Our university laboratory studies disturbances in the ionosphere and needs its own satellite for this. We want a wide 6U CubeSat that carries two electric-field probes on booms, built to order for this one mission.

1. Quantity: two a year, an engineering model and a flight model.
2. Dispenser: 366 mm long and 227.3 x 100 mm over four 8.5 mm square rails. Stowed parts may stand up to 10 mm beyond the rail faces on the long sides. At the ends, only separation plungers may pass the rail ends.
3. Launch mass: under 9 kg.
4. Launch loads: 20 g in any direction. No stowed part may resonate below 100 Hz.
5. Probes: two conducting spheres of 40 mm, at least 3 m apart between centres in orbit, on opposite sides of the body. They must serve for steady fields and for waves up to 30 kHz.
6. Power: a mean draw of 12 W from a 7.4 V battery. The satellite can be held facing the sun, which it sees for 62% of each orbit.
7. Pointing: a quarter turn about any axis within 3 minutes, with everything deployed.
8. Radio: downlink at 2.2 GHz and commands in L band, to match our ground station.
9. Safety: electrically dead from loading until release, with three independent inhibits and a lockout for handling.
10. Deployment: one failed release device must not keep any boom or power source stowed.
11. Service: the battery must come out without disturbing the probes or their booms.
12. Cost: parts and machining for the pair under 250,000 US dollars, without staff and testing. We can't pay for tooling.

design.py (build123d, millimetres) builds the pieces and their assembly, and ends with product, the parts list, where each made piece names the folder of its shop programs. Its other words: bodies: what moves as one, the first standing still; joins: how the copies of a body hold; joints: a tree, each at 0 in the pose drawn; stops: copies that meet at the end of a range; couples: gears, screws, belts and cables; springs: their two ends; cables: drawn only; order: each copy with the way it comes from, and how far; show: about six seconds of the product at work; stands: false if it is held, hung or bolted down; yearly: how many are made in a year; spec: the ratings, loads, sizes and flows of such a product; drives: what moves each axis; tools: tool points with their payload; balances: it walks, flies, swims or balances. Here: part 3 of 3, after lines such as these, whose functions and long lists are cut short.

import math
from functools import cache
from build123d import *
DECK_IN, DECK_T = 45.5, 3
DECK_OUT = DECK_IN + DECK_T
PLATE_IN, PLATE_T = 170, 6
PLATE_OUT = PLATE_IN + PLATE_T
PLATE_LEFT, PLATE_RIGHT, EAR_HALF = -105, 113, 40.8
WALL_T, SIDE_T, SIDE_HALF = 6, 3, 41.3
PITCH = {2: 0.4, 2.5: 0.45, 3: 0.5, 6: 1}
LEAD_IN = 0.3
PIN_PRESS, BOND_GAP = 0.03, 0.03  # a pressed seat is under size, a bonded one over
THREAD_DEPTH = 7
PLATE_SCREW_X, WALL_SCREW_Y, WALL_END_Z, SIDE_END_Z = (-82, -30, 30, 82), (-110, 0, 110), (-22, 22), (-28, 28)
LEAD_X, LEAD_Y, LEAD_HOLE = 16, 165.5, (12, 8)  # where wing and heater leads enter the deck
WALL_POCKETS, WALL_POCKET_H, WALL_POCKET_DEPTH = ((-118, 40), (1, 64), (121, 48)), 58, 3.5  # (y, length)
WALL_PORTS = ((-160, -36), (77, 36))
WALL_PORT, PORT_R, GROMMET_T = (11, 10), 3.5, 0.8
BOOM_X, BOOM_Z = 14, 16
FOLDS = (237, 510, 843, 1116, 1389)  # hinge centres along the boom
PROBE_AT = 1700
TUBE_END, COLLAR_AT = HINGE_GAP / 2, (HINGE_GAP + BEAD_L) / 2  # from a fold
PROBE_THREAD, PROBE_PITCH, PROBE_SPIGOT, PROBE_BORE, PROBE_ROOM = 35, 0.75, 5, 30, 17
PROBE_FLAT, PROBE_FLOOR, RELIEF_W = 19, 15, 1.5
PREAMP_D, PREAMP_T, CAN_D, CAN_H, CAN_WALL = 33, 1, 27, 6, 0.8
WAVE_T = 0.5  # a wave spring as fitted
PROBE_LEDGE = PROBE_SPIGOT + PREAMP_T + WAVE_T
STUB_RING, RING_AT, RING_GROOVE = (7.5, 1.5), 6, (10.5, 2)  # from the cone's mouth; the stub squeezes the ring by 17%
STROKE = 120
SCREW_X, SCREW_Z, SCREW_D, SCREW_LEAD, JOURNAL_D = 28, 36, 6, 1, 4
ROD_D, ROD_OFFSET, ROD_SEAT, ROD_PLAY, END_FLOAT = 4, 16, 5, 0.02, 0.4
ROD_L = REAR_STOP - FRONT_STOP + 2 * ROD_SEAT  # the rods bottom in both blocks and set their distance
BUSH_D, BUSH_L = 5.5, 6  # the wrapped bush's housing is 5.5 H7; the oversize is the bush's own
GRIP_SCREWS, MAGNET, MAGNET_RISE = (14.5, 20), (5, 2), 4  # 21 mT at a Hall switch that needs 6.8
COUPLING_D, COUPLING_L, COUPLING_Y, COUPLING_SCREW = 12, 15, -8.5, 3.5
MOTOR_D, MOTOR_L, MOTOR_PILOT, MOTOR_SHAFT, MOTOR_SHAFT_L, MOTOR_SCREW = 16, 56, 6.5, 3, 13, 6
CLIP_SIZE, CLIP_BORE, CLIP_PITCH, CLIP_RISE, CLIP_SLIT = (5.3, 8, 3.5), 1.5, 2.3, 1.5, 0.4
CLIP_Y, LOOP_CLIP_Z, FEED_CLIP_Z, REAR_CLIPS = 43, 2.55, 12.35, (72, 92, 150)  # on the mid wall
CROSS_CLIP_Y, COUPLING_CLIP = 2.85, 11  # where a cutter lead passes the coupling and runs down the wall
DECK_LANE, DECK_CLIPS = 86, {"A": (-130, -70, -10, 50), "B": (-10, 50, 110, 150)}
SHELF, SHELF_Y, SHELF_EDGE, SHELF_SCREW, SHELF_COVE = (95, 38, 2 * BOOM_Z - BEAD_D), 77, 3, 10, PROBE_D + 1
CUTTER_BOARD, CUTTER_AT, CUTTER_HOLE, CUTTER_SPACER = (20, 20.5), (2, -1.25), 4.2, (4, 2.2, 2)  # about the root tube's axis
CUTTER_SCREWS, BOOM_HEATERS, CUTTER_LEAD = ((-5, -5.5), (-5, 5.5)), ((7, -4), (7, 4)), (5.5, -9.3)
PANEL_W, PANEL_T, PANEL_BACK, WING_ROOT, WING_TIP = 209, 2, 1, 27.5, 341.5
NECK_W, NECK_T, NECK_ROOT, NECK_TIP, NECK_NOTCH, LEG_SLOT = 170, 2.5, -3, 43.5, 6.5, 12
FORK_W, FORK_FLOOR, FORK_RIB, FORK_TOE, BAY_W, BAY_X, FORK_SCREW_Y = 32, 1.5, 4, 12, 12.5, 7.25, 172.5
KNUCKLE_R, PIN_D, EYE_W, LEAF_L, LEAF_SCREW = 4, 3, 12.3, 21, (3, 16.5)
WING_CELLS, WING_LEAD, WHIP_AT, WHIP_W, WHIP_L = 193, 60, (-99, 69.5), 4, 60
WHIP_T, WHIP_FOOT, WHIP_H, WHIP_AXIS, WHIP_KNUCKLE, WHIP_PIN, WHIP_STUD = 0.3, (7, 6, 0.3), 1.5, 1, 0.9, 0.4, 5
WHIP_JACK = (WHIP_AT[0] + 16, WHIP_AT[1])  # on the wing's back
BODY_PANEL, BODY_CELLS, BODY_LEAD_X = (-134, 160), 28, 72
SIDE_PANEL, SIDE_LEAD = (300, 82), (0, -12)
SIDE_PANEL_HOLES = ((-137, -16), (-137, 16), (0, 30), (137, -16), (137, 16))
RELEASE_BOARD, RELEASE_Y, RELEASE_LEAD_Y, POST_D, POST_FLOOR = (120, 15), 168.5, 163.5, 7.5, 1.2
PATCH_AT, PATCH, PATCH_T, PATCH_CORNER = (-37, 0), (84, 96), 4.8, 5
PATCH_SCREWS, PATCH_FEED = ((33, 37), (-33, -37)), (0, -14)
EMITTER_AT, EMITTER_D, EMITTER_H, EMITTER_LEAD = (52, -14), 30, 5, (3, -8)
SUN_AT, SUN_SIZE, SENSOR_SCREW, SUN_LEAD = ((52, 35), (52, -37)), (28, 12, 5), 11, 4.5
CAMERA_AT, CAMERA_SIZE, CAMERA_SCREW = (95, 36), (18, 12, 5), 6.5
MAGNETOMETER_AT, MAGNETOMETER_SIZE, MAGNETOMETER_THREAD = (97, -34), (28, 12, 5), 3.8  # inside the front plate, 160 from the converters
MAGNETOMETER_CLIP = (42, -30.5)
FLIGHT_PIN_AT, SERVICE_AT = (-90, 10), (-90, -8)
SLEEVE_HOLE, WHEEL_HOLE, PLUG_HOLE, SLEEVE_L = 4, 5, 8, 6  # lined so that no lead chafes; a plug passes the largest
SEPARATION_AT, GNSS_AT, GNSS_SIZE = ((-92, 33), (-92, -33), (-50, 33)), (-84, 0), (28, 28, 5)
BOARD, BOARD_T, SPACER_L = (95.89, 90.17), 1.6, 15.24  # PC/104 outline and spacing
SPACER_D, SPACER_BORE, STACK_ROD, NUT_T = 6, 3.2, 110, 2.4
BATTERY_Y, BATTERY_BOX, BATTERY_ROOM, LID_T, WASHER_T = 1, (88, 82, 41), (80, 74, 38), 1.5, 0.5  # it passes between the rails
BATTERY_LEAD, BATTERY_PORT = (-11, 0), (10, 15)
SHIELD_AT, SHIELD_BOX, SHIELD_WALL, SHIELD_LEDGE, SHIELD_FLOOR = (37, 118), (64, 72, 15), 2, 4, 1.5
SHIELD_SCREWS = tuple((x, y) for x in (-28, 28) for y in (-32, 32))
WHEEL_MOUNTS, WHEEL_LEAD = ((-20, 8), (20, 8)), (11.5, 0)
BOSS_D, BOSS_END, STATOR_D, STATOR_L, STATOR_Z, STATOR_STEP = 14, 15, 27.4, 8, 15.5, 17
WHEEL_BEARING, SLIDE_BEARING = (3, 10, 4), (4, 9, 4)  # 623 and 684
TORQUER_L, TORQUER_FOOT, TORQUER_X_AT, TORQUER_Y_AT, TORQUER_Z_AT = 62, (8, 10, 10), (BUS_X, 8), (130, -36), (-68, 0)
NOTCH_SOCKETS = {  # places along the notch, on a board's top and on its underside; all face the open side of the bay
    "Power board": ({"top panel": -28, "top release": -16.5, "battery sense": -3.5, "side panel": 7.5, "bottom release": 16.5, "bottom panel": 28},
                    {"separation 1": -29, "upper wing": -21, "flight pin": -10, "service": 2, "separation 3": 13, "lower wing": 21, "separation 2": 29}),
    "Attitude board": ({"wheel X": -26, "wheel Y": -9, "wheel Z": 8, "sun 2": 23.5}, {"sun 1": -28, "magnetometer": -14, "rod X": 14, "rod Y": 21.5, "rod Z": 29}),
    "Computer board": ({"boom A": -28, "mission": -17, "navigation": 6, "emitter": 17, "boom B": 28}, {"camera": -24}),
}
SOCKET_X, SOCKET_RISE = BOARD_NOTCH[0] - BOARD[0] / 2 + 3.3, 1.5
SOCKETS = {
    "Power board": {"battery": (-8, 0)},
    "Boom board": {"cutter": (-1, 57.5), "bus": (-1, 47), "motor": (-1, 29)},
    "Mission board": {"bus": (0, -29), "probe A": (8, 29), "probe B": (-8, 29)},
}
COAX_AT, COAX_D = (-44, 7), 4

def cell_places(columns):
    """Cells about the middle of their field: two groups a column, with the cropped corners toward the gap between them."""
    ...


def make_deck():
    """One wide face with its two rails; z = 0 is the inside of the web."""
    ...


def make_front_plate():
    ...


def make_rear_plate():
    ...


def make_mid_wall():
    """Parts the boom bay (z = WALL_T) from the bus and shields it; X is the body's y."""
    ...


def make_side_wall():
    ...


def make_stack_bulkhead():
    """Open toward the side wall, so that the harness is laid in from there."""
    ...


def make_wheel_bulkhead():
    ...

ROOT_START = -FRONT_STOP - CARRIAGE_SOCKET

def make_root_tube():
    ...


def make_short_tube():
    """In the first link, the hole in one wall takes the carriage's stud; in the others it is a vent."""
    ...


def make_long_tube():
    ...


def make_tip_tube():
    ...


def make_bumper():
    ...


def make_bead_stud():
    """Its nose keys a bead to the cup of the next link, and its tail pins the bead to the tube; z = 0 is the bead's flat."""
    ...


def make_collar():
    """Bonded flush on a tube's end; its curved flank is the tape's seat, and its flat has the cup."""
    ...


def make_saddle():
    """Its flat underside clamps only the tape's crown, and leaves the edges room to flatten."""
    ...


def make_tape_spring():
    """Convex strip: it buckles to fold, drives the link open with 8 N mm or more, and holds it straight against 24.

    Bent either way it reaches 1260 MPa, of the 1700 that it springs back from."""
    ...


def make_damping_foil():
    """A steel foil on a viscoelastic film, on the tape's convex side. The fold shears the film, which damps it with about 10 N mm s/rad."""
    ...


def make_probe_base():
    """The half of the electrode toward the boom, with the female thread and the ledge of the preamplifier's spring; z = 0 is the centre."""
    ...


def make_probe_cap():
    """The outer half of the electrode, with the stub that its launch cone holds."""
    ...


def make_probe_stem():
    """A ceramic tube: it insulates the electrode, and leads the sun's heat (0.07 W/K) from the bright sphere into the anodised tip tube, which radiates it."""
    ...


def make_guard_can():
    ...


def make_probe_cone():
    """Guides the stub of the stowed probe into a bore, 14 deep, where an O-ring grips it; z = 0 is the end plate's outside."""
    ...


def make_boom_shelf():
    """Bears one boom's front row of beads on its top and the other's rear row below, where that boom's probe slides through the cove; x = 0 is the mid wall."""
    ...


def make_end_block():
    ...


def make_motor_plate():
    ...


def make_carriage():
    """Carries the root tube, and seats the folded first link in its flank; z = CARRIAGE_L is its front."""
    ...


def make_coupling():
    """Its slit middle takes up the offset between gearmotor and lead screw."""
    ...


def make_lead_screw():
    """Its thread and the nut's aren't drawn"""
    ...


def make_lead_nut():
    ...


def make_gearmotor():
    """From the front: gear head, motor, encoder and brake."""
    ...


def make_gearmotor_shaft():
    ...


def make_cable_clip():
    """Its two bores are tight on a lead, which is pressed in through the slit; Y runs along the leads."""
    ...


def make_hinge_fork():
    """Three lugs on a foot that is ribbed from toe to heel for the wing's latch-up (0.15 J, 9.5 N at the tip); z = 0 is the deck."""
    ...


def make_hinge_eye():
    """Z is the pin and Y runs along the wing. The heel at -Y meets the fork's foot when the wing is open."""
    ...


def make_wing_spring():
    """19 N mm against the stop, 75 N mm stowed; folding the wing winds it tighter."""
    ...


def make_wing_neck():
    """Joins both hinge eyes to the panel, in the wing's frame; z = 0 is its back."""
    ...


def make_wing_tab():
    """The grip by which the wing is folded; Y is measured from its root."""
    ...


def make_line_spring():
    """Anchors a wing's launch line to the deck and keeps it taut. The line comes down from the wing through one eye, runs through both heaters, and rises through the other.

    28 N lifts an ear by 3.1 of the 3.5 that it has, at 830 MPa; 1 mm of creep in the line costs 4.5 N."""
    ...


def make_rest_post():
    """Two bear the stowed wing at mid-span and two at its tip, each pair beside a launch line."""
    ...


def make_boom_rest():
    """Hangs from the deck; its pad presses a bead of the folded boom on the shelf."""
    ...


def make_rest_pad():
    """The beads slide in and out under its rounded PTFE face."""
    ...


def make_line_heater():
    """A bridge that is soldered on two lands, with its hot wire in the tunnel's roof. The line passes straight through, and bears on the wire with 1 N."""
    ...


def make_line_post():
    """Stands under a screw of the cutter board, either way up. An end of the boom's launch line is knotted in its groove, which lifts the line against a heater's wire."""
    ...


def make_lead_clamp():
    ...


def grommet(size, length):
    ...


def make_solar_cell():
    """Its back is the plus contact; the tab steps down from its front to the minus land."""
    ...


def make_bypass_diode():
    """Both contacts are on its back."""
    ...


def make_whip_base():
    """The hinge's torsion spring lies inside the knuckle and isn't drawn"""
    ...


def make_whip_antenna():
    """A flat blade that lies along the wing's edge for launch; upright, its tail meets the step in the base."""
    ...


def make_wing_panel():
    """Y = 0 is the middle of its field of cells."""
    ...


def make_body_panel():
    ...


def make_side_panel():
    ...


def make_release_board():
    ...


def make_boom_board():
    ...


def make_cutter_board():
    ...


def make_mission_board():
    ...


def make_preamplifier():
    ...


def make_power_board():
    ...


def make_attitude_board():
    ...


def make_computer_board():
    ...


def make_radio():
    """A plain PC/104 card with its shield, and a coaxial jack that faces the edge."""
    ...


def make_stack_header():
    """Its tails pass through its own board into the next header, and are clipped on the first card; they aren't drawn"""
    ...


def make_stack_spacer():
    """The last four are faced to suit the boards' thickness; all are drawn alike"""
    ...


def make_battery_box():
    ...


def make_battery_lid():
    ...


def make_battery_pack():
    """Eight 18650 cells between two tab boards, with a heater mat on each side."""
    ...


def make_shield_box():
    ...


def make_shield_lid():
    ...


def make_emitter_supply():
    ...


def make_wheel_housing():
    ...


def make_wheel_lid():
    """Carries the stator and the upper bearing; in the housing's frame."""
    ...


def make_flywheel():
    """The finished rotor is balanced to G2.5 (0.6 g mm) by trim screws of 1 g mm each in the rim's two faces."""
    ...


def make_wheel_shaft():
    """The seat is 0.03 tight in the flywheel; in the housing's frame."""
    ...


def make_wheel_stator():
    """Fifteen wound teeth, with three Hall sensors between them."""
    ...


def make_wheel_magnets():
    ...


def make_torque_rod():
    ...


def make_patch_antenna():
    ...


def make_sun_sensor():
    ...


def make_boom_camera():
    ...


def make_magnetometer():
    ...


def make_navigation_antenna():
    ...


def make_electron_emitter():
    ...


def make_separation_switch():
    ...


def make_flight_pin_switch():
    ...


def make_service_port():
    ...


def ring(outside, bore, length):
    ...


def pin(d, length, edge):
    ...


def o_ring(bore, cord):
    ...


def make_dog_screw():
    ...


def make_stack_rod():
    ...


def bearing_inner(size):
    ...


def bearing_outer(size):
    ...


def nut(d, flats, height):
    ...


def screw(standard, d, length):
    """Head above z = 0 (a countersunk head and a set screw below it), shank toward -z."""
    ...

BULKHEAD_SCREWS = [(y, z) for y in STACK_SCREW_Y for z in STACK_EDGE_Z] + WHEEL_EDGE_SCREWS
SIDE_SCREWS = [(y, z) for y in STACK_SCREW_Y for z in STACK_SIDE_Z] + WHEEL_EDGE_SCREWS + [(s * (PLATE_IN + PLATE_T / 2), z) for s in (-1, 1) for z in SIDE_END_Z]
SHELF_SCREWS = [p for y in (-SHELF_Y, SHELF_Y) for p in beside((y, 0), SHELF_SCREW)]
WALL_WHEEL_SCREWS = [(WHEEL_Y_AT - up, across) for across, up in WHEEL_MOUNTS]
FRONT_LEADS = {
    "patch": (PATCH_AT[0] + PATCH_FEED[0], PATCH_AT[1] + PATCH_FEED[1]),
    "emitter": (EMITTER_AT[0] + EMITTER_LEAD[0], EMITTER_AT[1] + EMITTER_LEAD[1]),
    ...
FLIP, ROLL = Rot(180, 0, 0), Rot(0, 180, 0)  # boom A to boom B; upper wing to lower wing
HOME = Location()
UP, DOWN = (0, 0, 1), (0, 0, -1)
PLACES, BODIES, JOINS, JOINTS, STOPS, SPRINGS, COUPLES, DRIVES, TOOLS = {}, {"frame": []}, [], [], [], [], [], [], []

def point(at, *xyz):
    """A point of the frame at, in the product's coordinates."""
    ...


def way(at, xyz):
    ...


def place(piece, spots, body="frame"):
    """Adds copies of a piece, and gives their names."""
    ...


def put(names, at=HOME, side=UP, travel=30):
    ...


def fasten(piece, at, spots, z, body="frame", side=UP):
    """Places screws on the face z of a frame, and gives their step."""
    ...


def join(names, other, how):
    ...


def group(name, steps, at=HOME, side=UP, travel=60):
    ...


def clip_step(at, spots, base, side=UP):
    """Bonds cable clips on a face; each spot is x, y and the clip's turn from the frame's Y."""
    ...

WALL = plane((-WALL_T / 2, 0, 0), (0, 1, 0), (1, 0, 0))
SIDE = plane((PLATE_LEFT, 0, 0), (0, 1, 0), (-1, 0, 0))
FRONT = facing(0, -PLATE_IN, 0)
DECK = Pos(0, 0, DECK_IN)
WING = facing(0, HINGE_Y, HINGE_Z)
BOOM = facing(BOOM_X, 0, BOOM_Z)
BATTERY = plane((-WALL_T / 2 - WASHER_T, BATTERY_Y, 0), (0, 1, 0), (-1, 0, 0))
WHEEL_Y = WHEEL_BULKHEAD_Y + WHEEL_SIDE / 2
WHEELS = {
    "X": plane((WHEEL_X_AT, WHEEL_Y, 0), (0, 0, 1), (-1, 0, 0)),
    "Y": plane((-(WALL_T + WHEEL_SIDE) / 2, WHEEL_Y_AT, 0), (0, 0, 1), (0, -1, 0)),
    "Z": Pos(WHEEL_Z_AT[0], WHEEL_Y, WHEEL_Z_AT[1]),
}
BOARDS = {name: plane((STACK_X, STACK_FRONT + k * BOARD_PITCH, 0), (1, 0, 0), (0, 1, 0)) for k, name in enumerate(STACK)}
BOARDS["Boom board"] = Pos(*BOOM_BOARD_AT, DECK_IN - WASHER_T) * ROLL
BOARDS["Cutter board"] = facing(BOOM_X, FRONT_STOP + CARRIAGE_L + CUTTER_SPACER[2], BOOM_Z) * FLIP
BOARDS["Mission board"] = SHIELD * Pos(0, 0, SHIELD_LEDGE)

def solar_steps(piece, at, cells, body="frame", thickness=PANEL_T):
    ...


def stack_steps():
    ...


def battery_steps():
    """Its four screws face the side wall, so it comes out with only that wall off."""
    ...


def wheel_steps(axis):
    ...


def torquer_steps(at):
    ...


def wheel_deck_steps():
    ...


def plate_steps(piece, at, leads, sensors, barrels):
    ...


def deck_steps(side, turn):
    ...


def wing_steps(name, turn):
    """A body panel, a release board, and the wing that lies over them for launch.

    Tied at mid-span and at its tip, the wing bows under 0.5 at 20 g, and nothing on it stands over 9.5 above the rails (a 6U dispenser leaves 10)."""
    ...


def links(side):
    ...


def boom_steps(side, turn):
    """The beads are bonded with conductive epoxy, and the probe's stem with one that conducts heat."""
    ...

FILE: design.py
def assembly_order():
    """Every screw and nut goes in with a thread locker that suits vacuum; these aren't listed as joins"""
    wall, side_wall, inward = place("Mid wall", WALL), place("Side wall", SIDE), (-1, 0, 0)
    rear, patch_at = FLIP * FRONT, FRONT * Pos(*PATCH_AT, PLATE_T)
    sensors = [("Electron emitter", EMITTER_AT, SENSOR_SCREW), ("Boom camera", CAMERA_AT, CAMERA_SCREW)] + [("Sun sensor", at, SENSOR_SCREW) for at in SUN_AT]
    steps = [
        put(wall),
        put(join(place("Wall grommet", [WALL * Pos(*port) for port in WALL_PORTS]), wall, "glue"), WALL),
        clip_step(WALL * Pos(0, 0, WALL_T), [(s * CLIP_Y, s * z, 90) for s in (-1, 1) for z in (-LOOP_CLIP_Z, FEED_CLIP_Z)] + [(y, FEED_CLIP_Z, 90) for y in REAR_CLIPS], wall),
        clip_step(WALL * Pos(0, 0, WALL_T - WALL_POCKET_DEPTH), [(s * CROSS_CLIP_Y, 0, 0) for s in (-1, 1)], wall),
        put(place("Boom shelf", [turn * Pos(WALL_T / 2, -SHELF_Y, 0) for turn in (HOME, FLIP)]), WALL),
        fasten("Sunk screw M3x16", WALL, SHELF_SCREWS, 0, side=DOWN),
        *group("stack", stack_steps(), side=inward),
        *battery_steps(),
        *group("wheel deck", wheel_deck_steps(), side=inward),
        *torquer_steps(WALL * Pos(*TORQUER_Y_AT) * FLIP),
        *group("wheel Y", wheel_steps("Y"), side=inward),
        fasten("Sunk screw M3x12", WALL, BULKHEAD_SCREWS + WALL_WHEEL_SCREWS, WALL_T),
        *group("front", plate_steps("Front plate", FRONT, FRONT_LEADS.values(), sensors, [("Flight pin switch", FLIGHT_PIN_AT), ("Service port", SERVICE_AT)]), FRONT),
        *group("rear", plate_steps("Rear plate", rear, [GNSS_AT], [("Navigation antenna", GNSS_AT, SENSOR_SCREW)], [("Separation switch", at) for at in SEPARATION_AT])
               + torquer_steps(rear * Pos(*TORQUER_Z_AT) * Rot(0, 0, 90) * FLIP), rear),
        *[fasten("Sunk screw M3x12", at, [(0, z) for z in WALL_END_Z], PLATE_T) for at in (FRONT, rear)],
    ]
    for side, turn in (("A", HOME), ("B", FLIP)):
        screws = [(x, s * (PLATE_IN + PLATE_T / 2)) for x in PLATE_SCREW_X for s in (-1, 1)] + [(0, y) for y in WALL_SCREW_Y]
        steps += [*group(f"deck {side}", deck_steps(side, turn), turn), fasten("Sunk screw M3x8", turn * DECK, screws, DECK_T)]
    return steps + [
        put(place("Patch antenna", patch_at), FRONT),
        fasten("Button screw M2.5x10", patch_at, PATCH_SCREWS, PATCH_T),
        *wing_steps("upper wing", HOME), *wing_steps("lower wing", ROLL),
        *boom_steps("A", HOME), *boom_steps("B", FLIP),
        *group("side wall", [put(side_wall), put(join(place("Deck grommet", SIDE * Pos(*SIDE_LEAD)), side_wall, "glue"), SIDE)], SIDE),
        fasten("Sunk screw M3x8", SIDE, SIDE_SCREWS, SIDE_T),
        fasten("Washer M2.5", SIDE, SIDE_PANEL_HOLES, SIDE_T),
        *group("side panel", solar_steps("Side panel", SIDE * Pos(0, 0, SIDE_T + WASHER_T), [Rot(0, 0, 90) * cell for cell in cell_places([0])])[1], SIDE),
        fasten("Button screw M2.5x5", SIDE, SIDE_PANEL_HOLES, SIDE_T + WASHER_T + PANEL_T),
    ]


ORDER = assembly_order()


# Harness. Corners are in the body's frame; each is rounded to over three diameters.

LEAD = 1.6  # a coaxial lead, a pair, or a probe's limp shielded lead of four AWG 32 cores
BUNDLE = {2: LEAD, 3: 1.8, 4: 1.9, 5: 2.2, 6: 2.4, 8: 2.6}  # by the number of 0.8 cores
LANES = {"Power board": (-91.5, -94), "Attitude board": (-96.5, -99), "Computer board": (-101.5, -103.5)}  # x of the leads from the rear, to a board's top and underside
FRONT_LANE = -102.5  # between the radios and the side wall

ON_WALL, IN_POCKET, ON_DECK = WALL_T / 2 + CLIP_RISE, WALL_T / 2 - WALL_POCKET_DEPTH + CLIP_RISE, DECK_IN - CLIP_RISE  # where a clip holds a lead
CUTTER_LOOP_Z, PROBE_LOOP_Z, CUTTER_FEED_Z, PROBE_FEED_Z = (z + s * CLIP_PITCH / 2 for z in (LOOP_CLIP_Z, FEED_CLIP_Z) for s in (-1, 1))


def run(corners, d=LEAD, at=HOME, body="frame"):
    """The points of a cable along a line of corners."""
    p = [Vector(c) for c in corners]
    ways = [(b - a).normalized() for a, b in zip(p, p[1:])]
    spots = [(p[0], ways[0])]
    for corner, before, after in zip(p[1:], ways, ways[1:]):
        reach = 3.3 * d * math.tan(math.radians(before.get_angle(after)) / 2)
        if reach > 0.05:
            spots += [(corner - before * reach, before), (corner + after * reach, after)]
    return [[body, point(at, *spot), way(at, tuple(heading))] for spot, heading in [*spots, (p[-1], ways[-1])]]


def socket(card, name, rise=0.0):
    return tuple((BOARDS[card] * Pos(*SOCKETS[card][name], BOARD_T + rise)).position)


def into(card, name, y=-20, lane=None):
    """From y along a lane beside the stack, and sideways into a socket."""
    if card in NOTCH_SOCKETS:
        under = name in NOTCH_SOCKETS[card][1]
        spot, lane = (SOCKET_X, NOTCH_SOCKETS[card][under][name], -SOCKET_RISE if under else BOARD_T + SOCKET_RISE), lane or LANES[card][under]
    else:
        spot = (*COAX_AT, BOARD_T + COAX_D / 2 + 0.2)
    end = (BOARDS[card] * Pos(*spot)).position
    return [(lane, y, end.Z), (lane, end.Y, end.Z), tuple(end)]


def forward(x, z, card, name):
    """From behind the wheel bulkhead, past the battery, to a board."""
    return [(x, 42, z), *into(card, name)]


def flipped(corners):
    return [(x, -y, -z) for x, y, z in corners]


def over_hinge(name, turn, start, x, tail, d=LEAD):
    """Down a wing's back, through the notch in its neck and past the hinge's axis into the deck."""
    back = PANEL_BACK - NECK_T - 1
    body_x, up = (turn * Pos(x, 0, 1)).position.X, (turn * Pos(x, 0, 1)).position.Z
    on_wing = run([*start, (x, NECK_TIP + 1.5, back), (x, LEG_SLOT - 1, back), (x, 6, back + 1.5)], d, turn * WING, name)
    return on_wing + run([(body_x, -LEAD_Y, up * (DECK_OUT - 1)), (body_x, -LEAD_Y, up * 28), *tail], d)


def along_boom(side, turn, feed):
    """From the mission board to a clip, in a rolling loop to the carriage, and through the tubes to the preamplifier."""
    at, bodies = turn * BOOM, links(side)
    spot = lambda body, z: [body, point(at, 0, 0, z), way(at, UP)]
    loop = [(ON_WALL, -25, PROBE_LOOP_Z), (BOOM_X, -25, BOOM_Z), (BOOM_X, -36, BOOM_Z)]
    tubes = [p for k, fold in enumerate(FOLDS) for p in (spot(bodies[k], fold - TUBE_END), spot(bodies[k + 1], fold + TUBE_END))]
    return run(feed + (flipped(loop) if turn is FLIP else loop)) + [spot(bodies[0], ROOT_START - SLEEVE_L - CUTTER_SPACER[2]), *tubes, spot(bodies[-1], PROBE_AT - PROBE_SPIGOT - PREAMP_T)]


def under_carriage(y, feed_z, turn_y, loop_z):
    """Down the mid wall's pocket, forward on the side of the wall that this carriage doesn't sweep, and back into the clip of the rolling loop."""
    return [(IN_POCKET, y, -feed_z), (IN_POCKET, -16, -feed_z), (ON_WALL, -28, -feed_z), (ON_WALL, turn_y, -feed_z), (ON_WALL, turn_y, loop_z)]


def to_cutter(side, turn):
    """From the boom board through the clips beside the coupling, and in a rolling loop to the cutter board."""
    start, card, y = socket("Boom board", "cutter"), BOARDS["Cutter board"], -CROSS_CLIP_Y - CLIP_PITCH / 2
    end = (card * Pos(*CUTTER_LEAD, BOARD_T)).position
    corners = [start, (*start[:2], 36), (start[0], -20, 36), (start[0], y, ON_DECK), (ON_WALL, y, ON_DECK), (ON_WALL, y, 26), (IN_POCKET, y, 14), *under_carriage(y, CUTTER_FEED_Z, -53.3, CUTTER_LOOP_Z),
               (ON_WALL, -21, CUTTER_LOOP_Z), (end.X, -21, end.Z), (end.X, -36, end.Z)]
    return run(corners, BUNDLE[4], turn) + [[links(side)[0], point(turn, *end), way(turn * card, DOWN)]]


def harness():
    power, attitude, computer = "Power board", "Attitude board", "Computer board"
    front = lambda name, y=-PLATE_OUT: (FRONT_LEADS[name][0], y, FRONT_LEADS[name][1])
    wheel = lambda axis, z: tuple((WHEELS[axis] * Pos(*WHEEL_LEAD, z)).position)
    barrel = lambda at, y: (at[0], y, at[1])
    winding, touch = STATOR_Z + STATOR_L, PANEL_BACK - LEAD / 2
    bus, motor = socket("Boom board", "bus"), socket("Boom board", "motor")
    mission, probe_a, probe_b = (socket("Mission board", name, SOCKET_RISE) for name in SOCKETS["Mission board"])
    motor_lead = [motor, (*motor[:2], 33), (65, -45, 33), (65, 54, 33), (35.4, 54, 33)]
    inner, outer, cross = DECK_LANE - CLIP_PITCH / 2, DECK_LANE + CLIP_PITCH / 2, CLIP_PITCH / 2 - CROSS_CLIP_Y
    on_plate = lambda x: (x, CLIP_RISE - PLATE_IN, MAGNETOMETER_CLIP[1])
    rearward = lambda start, y, z: [start, (start[0], y, start[2]), (ON_WALL, y, start[2]), (ON_WALL, y, z)]
    barrel_end, skin, supply_face = PLATE_IN - 4, DECK_OUT + WASHER_T, -SHIELD_BOX[1] / 2 - SHIELD_AT[1]
    battery, end = (BATTERY * Pos(*BATTERY_LEAD, BATTERY_BOX[2])).position, socket(power, "battery")
    leads = {  # cores and corners
        "top panel": (5, [(-BODY_LEAD_X, BODY_CELLS, skin), (-BODY_LEAD_X, BODY_CELLS, 28), *into(power, "top panel")]),
        "bottom panel": (5, [(-BODY_LEAD_X, BODY_CELLS, -skin), (-BODY_LEAD_X, BODY_CELLS, -28), *into(power, "bottom panel")]),
        "side panel": (2, [(PLATE_LEFT - SIDE_T - WASHER_T, 0, 12), (-88, 0, 12), *into(power, "side panel", -30)]),
        "battery sense": (8, [(battery.X, battery.Y + 2, 3.5), *into(power, "battery sense", battery.Y + 2)]),
        "top release": (5, [(-LEAD_X, RELEASE_LEAD_Y, skin), (-LEAD_X, LEAD_Y, 37), (-72, 140, 37), *forward(-72, 37, power, "top release")]),
        "bottom release": (5, [(-LEAD_X, RELEASE_LEAD_Y, -skin), (-LEAD_X, LEAD_Y, -37), (-72, 140, -37), *forward(-72, -37, power, "bottom release")]),
        "separation 1": (2, [(-92, barrel_end, 33), *forward(-92, 33, power, "separation 1")]),
        "separation 2": (2, [(-92, barrel_end, -33), *forward(-92, -33, power, "separation 2")]),
        "separation 3": (2, [(-50, barrel_end, -33), (-50, 130, -33), (-77, 105, -33), *forward(-77, -33, power, "separation 3")]),
        "flight pin": (3, [barrel(FLIGHT_PIN_AT, -barrel_end), barrel(FLIGHT_PIN_AT, -161), *into(power, "flight pin", -146, FRONT_LANE)]),
        "service": (6, [barrel(SERVICE_AT, -barrel_end), barrel(SERVICE_AT, -161), *into(power, "service", -146, FRONT_LANE)]),
        "wheel X": (8, [wheel("X", winding), wheel("X", 39), (-97, WHEEL_Y, 36), *forward(-97, 36, attitude, "wheel X")]),
        "wheel Y": (8, [wheel("Y", winding), wheel("Y", 40), (-28, 124, 31), (-84, 124, 31), *forward(-84, 31, attitude, "wheel Y")]),
        "wheel Z": (8, [wheel("Z", winding), wheel("Z", 45), (-78, WHEEL_Y, 30), *forward(-78, 30, attitude, "wheel Z")]),
        "rod X": (2, [(-70, 48.5, 8), (-70, 30, 8), *into(attitude, "rod X")]),
        "rod Y": (2, [(-8, 95, -36), (-8, 80, -36), (-58, 80, -36), *forward(-58, -36, attitude, "rod Y")]),
        "rod Z": (2, [(-68, 160.5, -18), (-68, 146, -18), (-66, 126, -31), *forward(-66, -31, attitude, "rod Z")]),
        "sun 1": (4, [front("sun 1"), front("sun 1", -160), (inner, -148, ON_DECK), (inner, 76.2, ON_DECK), (74, 76.2, ON_DECK), (58, 78.5, 34), (-60, 78.5, 34), *forward(-60, 34, attitude, "sun 1")]),
        "sun 2": (4, [front("sun 2"), front("sun 2", -158.5), (-40, -158.5, -37), *into(attitude, "sun 2", -158.5, FRONT_LANE)]),
        "camera": (4, [front("camera"), front("camera", -162), (outer, -146, ON_DECK), (outer, 78.5, ON_DECK), (70, 78.5, ON_DECK), (58, 78.5, 38), (-64, 78.5, 38), *forward(-64, 38, computer, "camera")]),
        "magnetometer": (4, [on_plate(MAGNETOMETER_AT[0] - MAGNETOMETER_SIZE[0] / 2), on_plate(30), (14, -161.5, -33.5), (-40, -161.5, -33.5), *into(attitude, "magnetometer", -161.5, FRONT_LANE)]),
        "boom A": (4, [bus, (*bus[:2], 36.5), (54, -20, 36.5), (54, 75, 36.5), (-56, 75, 34), *forward(-56, 34, computer, "boom A")]),
        "boom B": (4, [*flipped([bus, (*bus[:2], 36.5), (72, bus[1], 36.5), (inner, -28, ON_DECK), (inner, 163, ON_DECK), (68, 163, ON_DECK), (50, 163, 38.5), (-40, 163, 38.5)]), *into(computer, "boom B", -161, FRONT_LANE)]),
        "mission": (4, [mission, (mission[0], 75, mission[2]), (-68, 75, mission[2]), *forward(-68, mission[2], computer, "mission")]),
        "emitter supply": (4, [(25, supply_face, -33.5), (25, -158, -33.5), (-10, -158, -33.5), *into(computer, "emitter", -156, FRONT_LANE)]),
        "emitter": (2, [front("emitter"), front("emitter", -164), (55, -164, -34), (55, supply_face, -34)]),
        "navigation": (2, [(GNSS_AT[0], PLATE_OUT, 0), (GNSS_AT[0], 140, 0), (GNSS_AT[0], 140, -31), *forward(GNSS_AT[0], -31, computer, "navigation")]),
        "patch": (2, [front("patch"), front("patch", -155), *into("Data transmitter", "coax", -155, FRONT_LANE)]),
        "motor A": (8, motor_lead),
        "motor B": (8, flipped(motor_lead)),
    }
    pole = lambda z: run([(battery.X, battery.Y - 2, z), (end[0], battery.Y - 2, z), (end[0], end[1], z)], 1.8)
    whip = [(*WHIP_JACK, touch), (WHIP_JACK[0] + 15, 66, touch), (LEAD_X - 1.5, 66, touch), (LEAD_X - 1.5, 52, touch)]
    cables = [(BUNDLE[cores], "white plastic", run(corners, BUNDLE[cores])) for cores, corners in leads.values()] + [
        (1.8, "red plastic", pole(1.5)),
        (1.8, "black plastic", pole(-1.5)),
        (LEAD, "black plastic", over_hinge("upper wing", HOME, [(-LEAD_X - 1, WING_LEAD, touch), (-LEAD_X - 1, 52, touch)], -LEAD_X - 1, into(power, "upper wing", -158, FRONT_LANE))),
        (LEAD, "black plastic", over_hinge("lower wing", ROLL, [(LEAD_X + 1, WING_LEAD, touch), (LEAD_X + 1, 52, touch)], LEAD_X + 1, into(power, "lower wing", -158, FRONT_LANE))),
        (1.2, "black plastic", over_hinge("lower wing", ROLL, whip, LEAD_X - 1.5, into("Command radio", "coax", -152, -104.2), 1.2)),
        (LEAD, "black plastic", along_boom("A", HOME, [*rearward(probe_a, 162, PROBE_FEED_Z), (ON_WALL, 30, PROBE_FEED_Z), (IN_POCKET, 16, PROBE_FEED_Z), (IN_POCKET, cross, PROBE_FEED_Z),
                                                       *under_carriage(cross, PROBE_FEED_Z, -55.6, PROBE_LOOP_Z)])),
        (LEAD, "black plastic", along_boom("B", FLIP, [*rearward(probe_b, 166, CUTTER_FEED_Z), (ON_WALL, 55.6, CUTTER_FEED_Z), (ON_WALL, 55.6, -PROBE_LOOP_Z)])),
        (BUNDLE[4], "black plastic", to_cutter("A", HOME)),
        (BUNDLE[4], "black plastic", to_cutter("B", FLIP)),
    ]
    return [{"d": d, "finish": finish, "through": through} for d, finish, through in cables]


SCREWS = {"Sunk": "ISO10642", "Button": "ISO7380", "Cap": "ISO4762", "Pan": "ISO7045", "Set": "ISO4026"}


def standard(name):
    kind, _, size = name.split()
    return f"{SCREWS[kind]} {size}"


def make_screw(name):
    kind, size = standard(name).split()
    return screw(kind, *map(float, size[1:].split("x")))


def copies(piece, shape):
    return [at * shape for at in PLACES[piece]]


def screws(name):
    return copies(name, make_screw(name))


if __name__ == "__main__":
    assembly = Compound(children=[
        *copies("Mid wall", make_mid_wall()),  # Mid wall
        *copies("Cable clip", make_cable_clip()),  # Cable clip
        *copies("Boom shelf", make_boom_shelf()),  # Boom shelf
        *copies("Stack bulkhead", make_stack_bulkhead()),  # Stack bulkhead
        *copies("Stack rod", make_stack_rod()),  # Stack rod
        *copies("Nut M3", nut(3, 5.5, NUT_T)),  # Nut M3
        *copies("Data transmitter", make_radio()),  # Data transmitter
        *copies("Stack header", make_stack_header()),  # Stack header
        *copies("Stack spacer", make_stack_spacer()),  # Stack spacer
        *copies("Command radio", make_radio()),  # Command radio
        *copies("Computer board", make_computer_board()),  # Computer board
        *copies("Attitude board", make_attitude_board()),  # Attitude board
        *copies("Power board", make_power_board()),  # Power board
        *copies("Washer M3", ring(7, 3.2, WASHER_T)),  # Washer M3
        *copies("Battery box", make_battery_box()),  # Battery box
        *copies("Battery pack", make_battery_pack()),  # Battery pack
        *copies("Battery lid", make_battery_lid()),  # Battery lid
        *copies("Wheel bulkhead", make_wheel_bulkhead()),  # Wheel bulkhead
        *copies("Wheel housing", make_wheel_housing()),  # Wheel housing
        *copies("Wheel lid", make_wheel_lid()),  # Wheel lid
        *copies("Wheel shaft", make_wheel_shaft()),  # Wheel shaft
        *copies("Flywheel", make_flywheel()),  # Flywheel
        *copies("Wheel magnets", make_wheel_magnets()),  # Wheel magnets
        *copies("Wheel stator", make_wheel_stator()),  # Wheel stator
        *copies("Bearing 623 outer", bearing_outer(WHEEL_BEARING)),  # Bearing 623 outer
        *copies("Bearing 623 inner", bearing_inner(WHEEL_BEARING)),  # Bearing 623 inner
        *copies("Wave spring", ring(9.8, 8.1, WAVE_T)),  # Wave spring
        *copies("Probe spring", ring(PREAMP_D, PROBE_BORE + 0.4, WAVE_T)),  # Probe spring
        *copies("Line heater", make_line_heater()),  # Line heater
        *copies("Line spring", make_line_spring()),  # Line spring
        *copies("Boom rest", make_boom_rest()),  # Boom rest
        *copies("Rest pad", make_rest_pad()),  # Rest pad
        *copies("Lead clamp", make_lead_clamp()),  # Lead clamp
        *copies("Wall grommet", grommet(WALL_PORT, WALL_T)),  # Wall grommet
        *copies("Deck grommet", grommet(LEAD_HOLE, DECK_T)),  # Deck grommet
        *copies("Steel washer", ring(6, 2.7, WASHER_T)),  # Steel washer
        *copies("Lead sleeve", ring(SLEEVE_HOLE - 0.1, 2, SLEEVE_L)),  # Lead sleeve
        *copies("Wheel grommet", ring(WHEEL_HOLE - 0.1, 2.9, SLEEVE_L)),  # Wheel grommet
        *copies("Plate grommet", ring(PLUG_HOLE - 0.1, 2.2, SLEEVE_L)),  # Plate grommet
        *copies("Torque rod", make_torque_rod()),  # Torque rod
        *copies("Front plate", make_front_plate()),  # Front plate
        *copies("Probe cone", make_probe_cone()),  # Probe cone
        *copies("Stub ring", o_ring(*STUB_RING)),  # Stub ring
        *copies("Magnetometer", make_magnetometer()),  # Magnetometer
        *copies("Electron emitter", make_electron_emitter()),  # Electron emitter
        *copies("Boom camera", make_boom_camera()),  # Boom camera
        *copies("Sun sensor", make_sun_sensor()),  # Sun sensor
        *copies("Flight pin switch", make_flight_pin_switch()),  # Flight pin switch
        *copies("Service port", make_service_port()),  # Service port
        *copies("Rear plate", make_rear_plate()),  # Rear plate
        *copies("Navigation antenna", make_navigation_antenna()),  # Navigation antenna
        *copies("Separation switch", make_separation_switch()),  # Separation switch
        *copies("Side wall", make_side_wall()),  # Side wall
        *copies("Carriage", make_carriage()),  # Carriage
        *copies("Lead screw", make_lead_screw()),  # Lead screw
        *copies("Lead nut", make_lead_nut()),  # Lead nut
        *copies("End block", make_end_block()),  # End block
        *copies("Slide bush", ring(BUSH_D + PIN_PRESS, ROD_D + 0.04, BUSH_L)),  # Slide bush
        *copies("Bearing 684 outer", bearing_outer(SLIDE_BEARING)),  # Bearing 684 outer
        *copies("Bearing 684 inner", bearing_inner(SLIDE_BEARING)),  # Bearing 684 inner
        *copies("Guide rod", pin(ROD_D, ROD_L, LEAD_IN)),  # Guide rod
        *copies("Gearmotor", make_gearmotor()),  # Gearmotor
        *copies("Gearmotor shaft", make_gearmotor_shaft()),  # Gearmotor shaft
        *copies("Magnet", pin(*MAGNET, 0.15)),  # Magnet
        *copies("Coupling", make_coupling()),  # Coupling
        *copies("Motor plate", make_motor_plate()),  # Motor plate
        *copies("Deck", make_deck()),  # Deck
        *copies("Washer M2.5", ring(6, 2.7, WASHER_T)),  # Washer M2.5
        *copies("Boom board", make_boom_board()),  # Boom board
        *copies("Cutter board", make_cutter_board()),  # Cutter board
        *copies("Board spacer", ring(*CUTTER_SPACER)),  # Board spacer
        *copies("Line post", make_line_post()),  # Line post
        *copies("Shield box", make_shield_box()),  # Shield box
        *copies("Mission board", make_mission_board()),  # Mission board
        *copies("Shield lid", make_shield_lid()),  # Shield lid
        *copies("Emitter supply", make_emitter_supply()),  # Emitter supply
        *copies("Side panel", make_side_panel()),  # Side panel
        *copies("Solar cell", make_solar_cell()),  # Solar cell
        *copies("Bypass diode", make_bypass_diode()),  # Bypass diode
        *copies("Patch antenna", make_patch_antenna()),  # Patch antenna
        *copies("Body panel", make_body_panel()),  # Body panel
        *copies("Release board", make_release_board()),  # Release board
        *copies("Rest post", make_rest_post()),  # Rest post
        *copies("Wing panel", make_wing_panel()),  # Wing panel
        *copies("Wing tab", make_wing_tab()),  # Wing tab
        *copies("Wing neck", make_wing_neck()),  # Wing neck
        *copies("Hinge eye", make_hinge_eye()),  # Hinge eye
        *copies("Hinge fork", make_hinge_fork()),  # Hinge fork
        *copies("Wing spring", make_wing_spring()),  # Wing spring
        *copies("Hinge pin", pin(PIN_D, FORK_W, LEAD_IN)),  # Hinge pin
        *copies("Whip base", make_whip_base()),  # Whip base
        *copies("Whip antenna", make_whip_antenna()),  # Whip antenna
        *copies("Nut M2.5", nut(2.5, 5, 2)),  # Nut M2.5
        *copies("Root tube", make_root_tube()),  # Root tube
        *copies("Short tube", make_short_tube()),  # Short tube
        *copies("Long tube", make_long_tube()),  # Long tube
        *copies("Tip tube", make_tip_tube()),  # Tip tube
        *copies("Bumper", make_bumper()),  # Bumper
        *copies("Bead stud", make_bead_stud()),  # Bead stud
        *copies("Collar", make_collar()),  # Collar
        *copies("Saddle", make_saddle()),  # Saddle
        *copies("Tape spring", make_tape_spring()),  # Tape spring
        *copies("Damping foil", make_damping_foil()),  # Damping foil
        *copies("Probe stem", make_probe_stem()),  # Probe stem
        *copies("Probe base", make_probe_base()),  # Probe base
        *copies("Preamplifier", make_preamplifier()),  # Preamplifier
        *copies("Guard can", make_guard_can()),  # Guard can
        *copies("Probe cap", make_probe_cap()),  # Probe cap
        *copies("Dog screw", make_dog_screw()),  # Dog screw
        *screws("Button screw M2.5x10"),  # Button screw M2.5x10
        *screws("Button screw M2.5x4"),  # Button screw M2.5x4
        *screws("Button screw M2.5x5"),  # Button screw M2.5x5
        *screws("Button screw M2.5x6"),  # Button screw M2.5x6
        *screws("Button screw M2.5x8"),  # Button screw M2.5x8
        *screws("Cap screw M2.5x14"),  # Cap screw M2.5x14
        *screws("Cap screw M2.5x6"),  # Cap screw M2.5x6
        *screws("Cap screw M2.5x8"),  # Cap screw M2.5x8
        *screws("Cap screw M3x50"),  # Cap screw M3x50
        *screws("Pan screw M2x10"),  # Pan screw M2x10
        *screws("Pan screw M2x12"),  # Pan screw M2x12
        *screws("Pan screw M2x5"),  # Pan screw M2x5
        *screws("Pan screw M2x8"),  # Pan screw M2x8
        *screws("Set screw M2x3"),  # Set screw M2x3
        *screws("Set screw M3x4"),  # Set screw M3x4
        *screws("Set screw M3x5"),  # Set screw M3x5
        *screws("Sunk screw M2.5x8"),  # Sunk screw M2.5x8
        *screws("Sunk screw M2x10"),  # Sunk screw M2x10
        *screws("Sunk screw M2x4"),  # Sunk screw M2x4
        *screws("Sunk screw M2x6"),  # Sunk screw M2x6
        *screws("Sunk screw M3x12"),  # Sunk screw M3x12
        *screws("Sunk screw M3x16"),  # Sunk screw M3x16
        *screws("Sunk screw M3x8"),  # Sunk screw M3x8
    ])


def made(name, material, finish, **more):
    return {name: {"folder": name.lower().replace(" ", "_"), "material": material, "finish": finish, **more}}


def bought(name, what, finish, material=None, grams=None, **more):
    return {name: {"bought": what, "finish": finish, **({"material": material} if material else {}), **({"grams": grams} if grams else {}), **more}}


def thread(male, d, start, end, pitch=None):
    return {"male": male, "d": d, "pitch": pitch or PITCH[d], "from": list(start), "to": list(end)}


ALUMINIUM, SHEET = "aluminium 6061-T6", "aluminium 5052-H32"
BLACK, GREY, BRIGHT, PANEL, BOARD_GREEN = "#17181b anodised", "#45474a anodised", "aluminium", "#5c6c66 plastic", "#1f6b3a plastic"
BARREL = [thread(True, 6, (0, 0, 0), (0, 0, -PLATE_T))]
GEARMOTOR = "DC gear motor 16 mm, 7.4 V 0.5 A, two-stage head 16:1, 510 rpm, 25 N mm, with Hall encoder and a spring-applied brake of 2 N mm on the motor"
LEAD_SCREW = "lead screw 6 x 1 with flange nut, ends machined, dry-film lubricated"
WHIP = "L-band blade whip antenna 60 x 4 on a self-erecting spring hinge, 1.5 high when folded, M2.5 stud"
WHEEL_MOTOR = "frameless outer-rotor brushless motor 33 x 8, 10 poles, 7.4 V 0.6 A, with Hall sensors"
PIECES = [
    made("Deck", ALUMINIUM, "#34363c anodised"), made("Front plate", ALUMINIUM, GREY), made("Rear plate", ALUMINIUM, BLACK),
    *[made(name, ALUMINIUM, BLACK) for name in ("Mid wall", "Side wall", "Shield box", "End block", "Motor plate", "Carriage")],
    *[made(name, ALUMINIUM, GREY) for name in ("Hinge fork", "Hinge eye")],
    *[made(name, ALUMINIUM, BRIGHT) for name in ("Stack bulkhead", "Wheel bulkhead", "Battery box", "Wheel housing", "Wheel lid", "Stack spacer")],
    *[made(name, ALUMINIUM, BRIGHT) for name in ("Root tube", "Short tube", "Long tube", "Tip tube", "Collar", "Saddle", "Bumper")],
    made("Probe base", ALUMINIUM, "chrome", threads=[thread(False, PROBE_THREAD, (0, 0, 0), (0, 0, RELIEF_W - PROBE_LEDGE), PROBE_PITCH)]),
    made("Probe cap", ALUMINIUM, "chrome", threads=[thread(True, PROBE_THREAD, (0, 0, -RELIEF_W), (0, 0, -PROBE_SPIGOT), PROBE_PITCH)]),
    *[made(name, ALUMINIUM, BLACK) for name in ("Boom shelf", "Boom rest")], made("Guard can", "brass C360", "silver"),
    made("Probe cone", "acetal (POM)", "#77787a plastic"), made("Rest post", "acetal (POM)", "black plastic"),
    made("Wing neck", SHEET, "#333c3a anodised"), made("Wing tab", SHEET, "#242726 anodised"), made("Shield lid", SHEET, BLACK), made("Battery lid", SHEET, BRIGHT),
    made("Wing spring", "stainless spring steel 301", "stainless steel", flexible=True), made("Line spring", "stainless spring steel 301", "stainless steel"),
    made("Flywheel", "brass C360", "brass"), *[made(name, "stainless steel 303", "stainless steel") for name in ("Wheel shaft", "Bead stud")],
    made("Wing panel", "FR4", PANEL), made("Body panel", "FR4", "#45444e plastic"), made("Side panel", "FR4", "#45444e plastic"),
    *[made(name, "FR4", BOARD_GREEN) for name in ("Power board", "Attitude board", "Computer board", "Mission board", "Preamplifier")],
    *[made(name, "FR4", "#14251a plastic") for name in ("Boom board", "Release board", "Cutter board")],
    made("Line post", ALUMINIUM, BRIGHT),
    bought("Tape spring", "extra-hard convex spring tape 13 x 0.1, R16, yield 1700 MPa, cut to 70 and punched", "blackened steel", "stainless spring steel 301", flexible=True),
    bought("Damping foil", "constrained-layer damping foil, 0.025 stainless on 0.125 low-outgassing viscoelastic film, cut to 12 x 46", "blackened steel", "stainless steel 304", 0.2, flexible=True),
    bought("Probe stem", "silicon nitride tube 10 x 6.1, cut to 41", "#3a3a38 plastic", "glass", 6.5),
    bought("Solar cell", "triple-junction solar cell 80 x 40 with cover glass, 2.4 V 0.5 A", "#43382f plastic", "glass", 3.6),
    bought("Bypass diode", "corner bypass diode for solar cells, 1 A, with two solderable back contacts", "white plastic", "glass", 0.05),
    bought("Battery pack", "lithium-ion battery pack 2S4P 18650, 7.4 V 75 Wh, with protection, four thermistors and a 5 W heater", "#3b6fb0 plastic", grams=420),
    bought("Data transmitter", "S-band transmitter card PC/104, CubeSat Kit bus, 5 V 4 W", "stainless steel", grams=130),
    bought("Command radio", "L-band command transceiver card PC/104, CubeSat Kit bus, 5 V 2 W", "stainless steel", grams=95),
    bought("Stack header", "PC/104 stack-through header, 104 pins, 2.54 pitch, 3 A a pin", "black plastic", grams=15),
    bought("Gearmotor", GEARMOTOR, "stainless steel", grams=46, threads=[thread(False, 2, (x, 0, 0), (x, 0, -5)) for x in (-MOTOR_SCREW, MOTOR_SCREW)]),
    bought("Gearmotor shaft", GEARMOTOR, "stainless steel", grams=1),
    bought("Coupling", "flexible slit coupling 12 x 15, bores 3 and 4, 0.3 N m, for 0.2 of offset", BRIGHT, ALUMINIUM,
           threads=[thread(False, 3, (d / 2, 0, z), (COUPLING_D / 2, 0, z)) for d, z in ((JOURNAL_D, COUPLING_SCREW), (MOTOR_SHAFT, COUPLING_L - COUPLING_SCREW))]),
    bought("Dog screw", "dog-point set screw ISO 4028 M3 x 5", "blackened steel", "steel C45", threads=[thread(True, 3, (0, 0, 0), (0, 0, -4))]),
    bought("Lead screw", LEAD_SCREW, "stainless steel", "stainless steel 303"), bought("Lead nut", LEAD_SCREW, "brass", "phosphor bronze"),
    bought("Guide rod", f"hardened and ground stainless shaft {ROD_D} h6 x {ROD_L}", "stainless steel", "stainless steel 420"),
    bought("Slide bush", "PTFE-lined wrapped bronze bush 4 x 5.5 x 6", "brass", "phosphor bronze"),
    bought("Wheel stator", WHEEL_MOTOR, "copper", grams=22), bought("Wheel magnets", WHEEL_MOTOR, "steel", grams=14),
    bought("Wave spring", "wave spring washer 9.8 x 8.1, free height 0.9, for bearing 623", "stainless steel", "stainless spring steel 301", flexible=True),
    bought("Probe spring", "wave spring washer 33 x 30.4, free height 1.5", "stainless steel", "stainless spring steel 301", flexible=True),  # both wave springs are drawn flat
    bought("Line heater", "surface-mount nichrome line cutter in a ceramic bridge, 12 ohm, 7.4 V 4.6 W for 10 s", "white plastic", "glass", 0.15),
    bought("Lead clamp", "bonded cable clamp 19 x 5 x 2.7", "black plastic", "PA6"),
    *[bought(name, "FKM edge grommet strip 0.8, cut to length", "black rubber", "rubber FKM") for name in ("Wall grommet", "Deck grommet")],
    bought("Steel washer", "ISO7089 M2.5", "blackened steel"), bought("Board spacer", "round spacer for M2, 4 x 2.2 x 2", BRIGHT, ALUMINIUM),
    bought("Stub ring", f"ORING {STUB_RING[0]}x{STUB_RING[1]}", "black rubber", "rubber FKM"),
    bought("Rest pad", "PTFE-faced FKM glide 9.4 x 2.5 with a centre hole", "black rubber", "rubber FKM"),
    bought("Magnetometer", "three-axis magnetometer module, I2C, 3.3 V", BLACK, grams=3),
    bought("Torque rod", "magnetic torque rod 0.2 A m2, 7.4 V 0.2 W", "copper", grams=32),
    bought("Electron emitter", "field-emission electron emitter on an insulating base, 1 mA", "#07061a plastic", grams=12),
    bought("Emitter supply", "shielded high-voltage module for the emitter, 5 V 1 W", BLACK, grams=110, threads=[thread(False, 2.5, (x, y, 0), (x, y, THREAD_DEPTH)) for x, y in SHIELD_SCREWS]),
    bought("Sun sensor", "two-axis analogue sun sensor, 3.3 V", "#a39c58 paint", grams=4),
    bought("Boom camera", "serial camera module, 3.3 V 0.2 W", "#6a6a70 paint", grams=3),
    bought("Patch antenna", "S-band patch antenna 84 x 96 x 4.8, 2.2 GHz, gold faced", "#c4b246 paint", grams=75),

    bought("Navigation antenna", "active GNSS patch antenna 28 x 28", "#b9a98a plastic", grams=12),
    bought("Whip base", WHIP, "white plastic", grams=0.4, threads=[thread(True, 2.5, (0, 0, 0), (0, 0, -WHIP_STUD))]), bought("Whip antenna", WHIP, "white plastic", grams=0.5),
    bought("Separation switch", "plunger switch M6, closes when released, 1 A", "stainless steel", grams=3, threads=BARREL),
    bought("Flight pin switch", "remove-before-flight jack switch M6, two poles, 1 A", BLACK, grams=3, threads=BARREL),
    bought("Service port", "keyed round socket M6, 6 poles, 1 A", BLACK, grams=3, threads=BARREL),
    *[bought(name, what, "black rubber", "rubber FKM") for name, what in (("Lead sleeve", "FKM sleeve grommet 3.9 x 2 x 6"), ("Wheel grommet", "FKM sleeve grommet 4.9 x 2.9 x 6"),
                                                                       ("Plate grommet", "slit FKM grommet 7.9 x 2.2 x 6"))],
    bought("Cable clip", "bonded FKM clip that grips two leads of 1.6 to 2", "black rubber", "rubber FKM"),
    *[{f"Bearing {size} {part}": {"bought": f"BEARING {size}"}} for size in (623, 684) for part in ("outer", "inner")],  # ordered with C3 clearance and vacuum grease
    *[{name: {"bought": what}} for name, what in (("Hinge pin", f"ISO2338 {PIN_D}x{FORK_W}"), ("Stack rod", f"ROD M3x{STACK_ROD}"), ("Nut M3", "ISO4032 M3"), ("Nut M2.5", "ISO4032 M2.5"),
                                                  ("Washer M3", "NYLON M3"), ("Washer M2.5", "NYLON M2.5"), ("Magnet", f"MAGNET {MAGNET[0]}x{MAGNET[1]}"))],
    *[bought(name, standard(name), "stainless steel" if name in ("Sunk screw M2x6", "Pan screw M2x8", "Pan screw M2x12") else "blackened steel") for name in PLACES if " screw M" in name],
]


def folded(side, angle):
    return {f"boom {side} fold {k + 1}": angle for k in range(len(FOLDS))}


product = {
    "name": "Wide 6U ionosphere CubeSat with two folding probe booms",
    "yearly": 2,  # an engineering model and a flight model
    "pieces": {name: piece for entry in PIECES for name, piece in entry.items()},
    "bodies": BODIES,
    "joins": JOINS,
    "joints": JOINTS,
    "stops": STOPS,
    "couples": COUPLES,
    "springs": SPRINGS,
    "drives": DRIVES,
    "tools": TOOLS,
    # Rails
    #   Solar: nine strings of six cells, 14 V 0.5 A each, behind blocking diodes, with a bypass diode across each cell.
    #     Each wing has a 2 A charger of its own, and the body's panels and the service port share a third.
    #     They hold the strings at 11.9 V, under a hot string's peak. The wings give 21 W in sunlight, 13 W over an orbit that is 62% lit.
    #     Each charger has a thermistor in the pack and stops under 0 and over 40 C; the controller reads a fourth and switches the pack's heater. All five by "battery sense".
    #   Battery: 7.4 V, 10 A fuse for 5.7 A at most, red and black lead. Three transistors in series, two in the plus and one in the minus leg, each have their own separation switch,
    #     and the flight pin holds the first two off as well: this is the stop circuit of every drive. The chargers are on the battery's side, so sunlight can't start anything.
    #     Behind resettable fuses it feeds the pack's heater, the wing release, which is dead until armed, and the drives' rail, which the power board switches and meters:
    #     three wheels (0.6 A each), the torque rods and both boom boards (0.5 A a slide).
    #   5 V 3 A from the power board's step-down converter, and 3.3 V 0.8 A from its regulator. Each load has a switch of its own there that limits its current, trips and tries again,
    #     and a current monitor: command radio 0.6 A, transmitter 1.1 A, payload (mission board and emitter supply) 0.5 A, and at 3.3 V computer and camera 0.3 A.
    #     A watchdog on a regulator of its own restarts the converter, and with it the power board's controller. Attitude and boom boards make their own 3.3 V from the drives' rail.
    #   The rails and both I2C buses run through the five stack headers. The first bus joins computer and power board, and through a buffer the payload while that is on; the second serves the drives' rail.
    #   Ground meets the frame at one rod of the power board. The wings' necks and the carriages with their booms are tied to it by resistors, and the lower neck also by the whip's screen.
    # Loads and inputs
    #   Slide motors, brakes and encoders: H-bridge, brake switch and controller on each boom board, leads "motor A" and "motor B"; its two Hall switches see the carriage's magnet;
    #     the boards hang on the computer board by "boom A" and "boom B". A brake is on whenever it has no current.
    #   Wheel motors and Hall sensors: three half bridges each on the attitude board, "wheel X", "wheel Y", "wheel Z".
    #   Torque rods: H-bridges on the attitude board, "rod X", "rod Y", "rod Z". Sun sensors: its analogue inputs, "sun 1" and "sun 2". Magnetometer: the second I2C bus, "magnetometer".
    #   Wing line heaters (0.62 A each) and light sensors: switched and read by the power board, "top release" and "bottom release" at the tips, "top panel" and "bottom panel" at mid-span.
    #   Boom line heaters: switched by the boom board once its slide is fully out, through a rolling loop to the cutter board on the carriage.
    #     Launch lines are 0.4 mm polyethylene (200 N) at 28 N a strand on a wing and 25 on a boom, and each passes through two heaters, either of which cuts it. A wing has one at its tip and one at mid-span,
    #     each knotted in two holes of the wing and led through the eyes of a line spring on the deck; the whip's is hooked round the second and comes free with it.
    #     A boom's runs from one line post on the cutter board through a heater, round the five folded tubes, which keep it taut, and through the other heater to the other post. They are cut by now and aren't drawn
    #   Probes: preamplifiers, by a shielded four-core lead through each boom to the mission board, which "mission" ties to the computer board. Each adds the bias to its own output.
    #     The mission board converts the steady field and slow waves, and has a sampler of its own for VLF waves up to 30 kHz.
    #   Emitter: "emitter" from its supply, "emitter supply" from the computer board. Camera and navigation antenna: computer board.
    #   Service port: charging, battery voltage and the computer's programming lines, by "service" to the power board.
    #   Patch and whip: coaxial leads to the transmitter and the command radio. The whip's plugs into a jack on the wing, whose inner layers are its ground plane.
    # The magnetometer's and the cutters' plugs have five ways, one of them empty, so that they can't be swapped with the four-way plugs beside them.
    # Other plugs with equal ways on one board are alike, such as the computer board's four-way ones and the three wheels': each of their leads has a printed sleeve with its socket's name, which isn't drawn
    # Clips hold the leads in the boom bay; elsewhere they are laced to each other
    # Apart from the battery's two, a lead is a bundle of all the cores of its socket, drawn as one and without its plug
    "cables": harness(),
    "order": ORDER,
    # A slide carries its tied boom all the way out (14 s); then the line is cut, and the damped tapes open the links, which overshoot by 10 degrees at most and lock within 90 s.
    "show": [
        {"move": {**folded("A", 180), **folded("B", 150), "whip": 90}, "seconds": 1.1},
        {"move": {"boom A slide": STROKE, **folded("B", 180)}, "seconds": 0.5},
        {"move": {"boom B slide": STROKE, "upper wing": 90, "lower wing": 90}, "seconds": 0.7},
        {"move": {"upper wing": 0, "lower wing": 0, "whip": 0, "wheel X": 720}, "seconds": 0.8},
        {"move": {"boom B slide": 0, "wheel Y": 720}, "seconds": 0.6},
        {"move": folded("B", 0), "seconds": 1.1},
        {"move": {"boom A slide": 0}, "seconds": 0.6},
        {"move": {**folded("A", 0), "wheel Z": 1440}, "seconds": 1.1},
    ],
    "spec": {"grams": 8000, "volts": 7.4, "watts": 12,  # an estimate of the mean draw over an orbit
             "hot": {f"Line heater-{k + 1}": 180 for k in range(len(PLACES["Line heater"]))}},  # the wire, for 10 s, once
    "stands": False,
    "balances": True,  # it floats in orbit; on the ground its wings and booms open only with their weight hung off
}
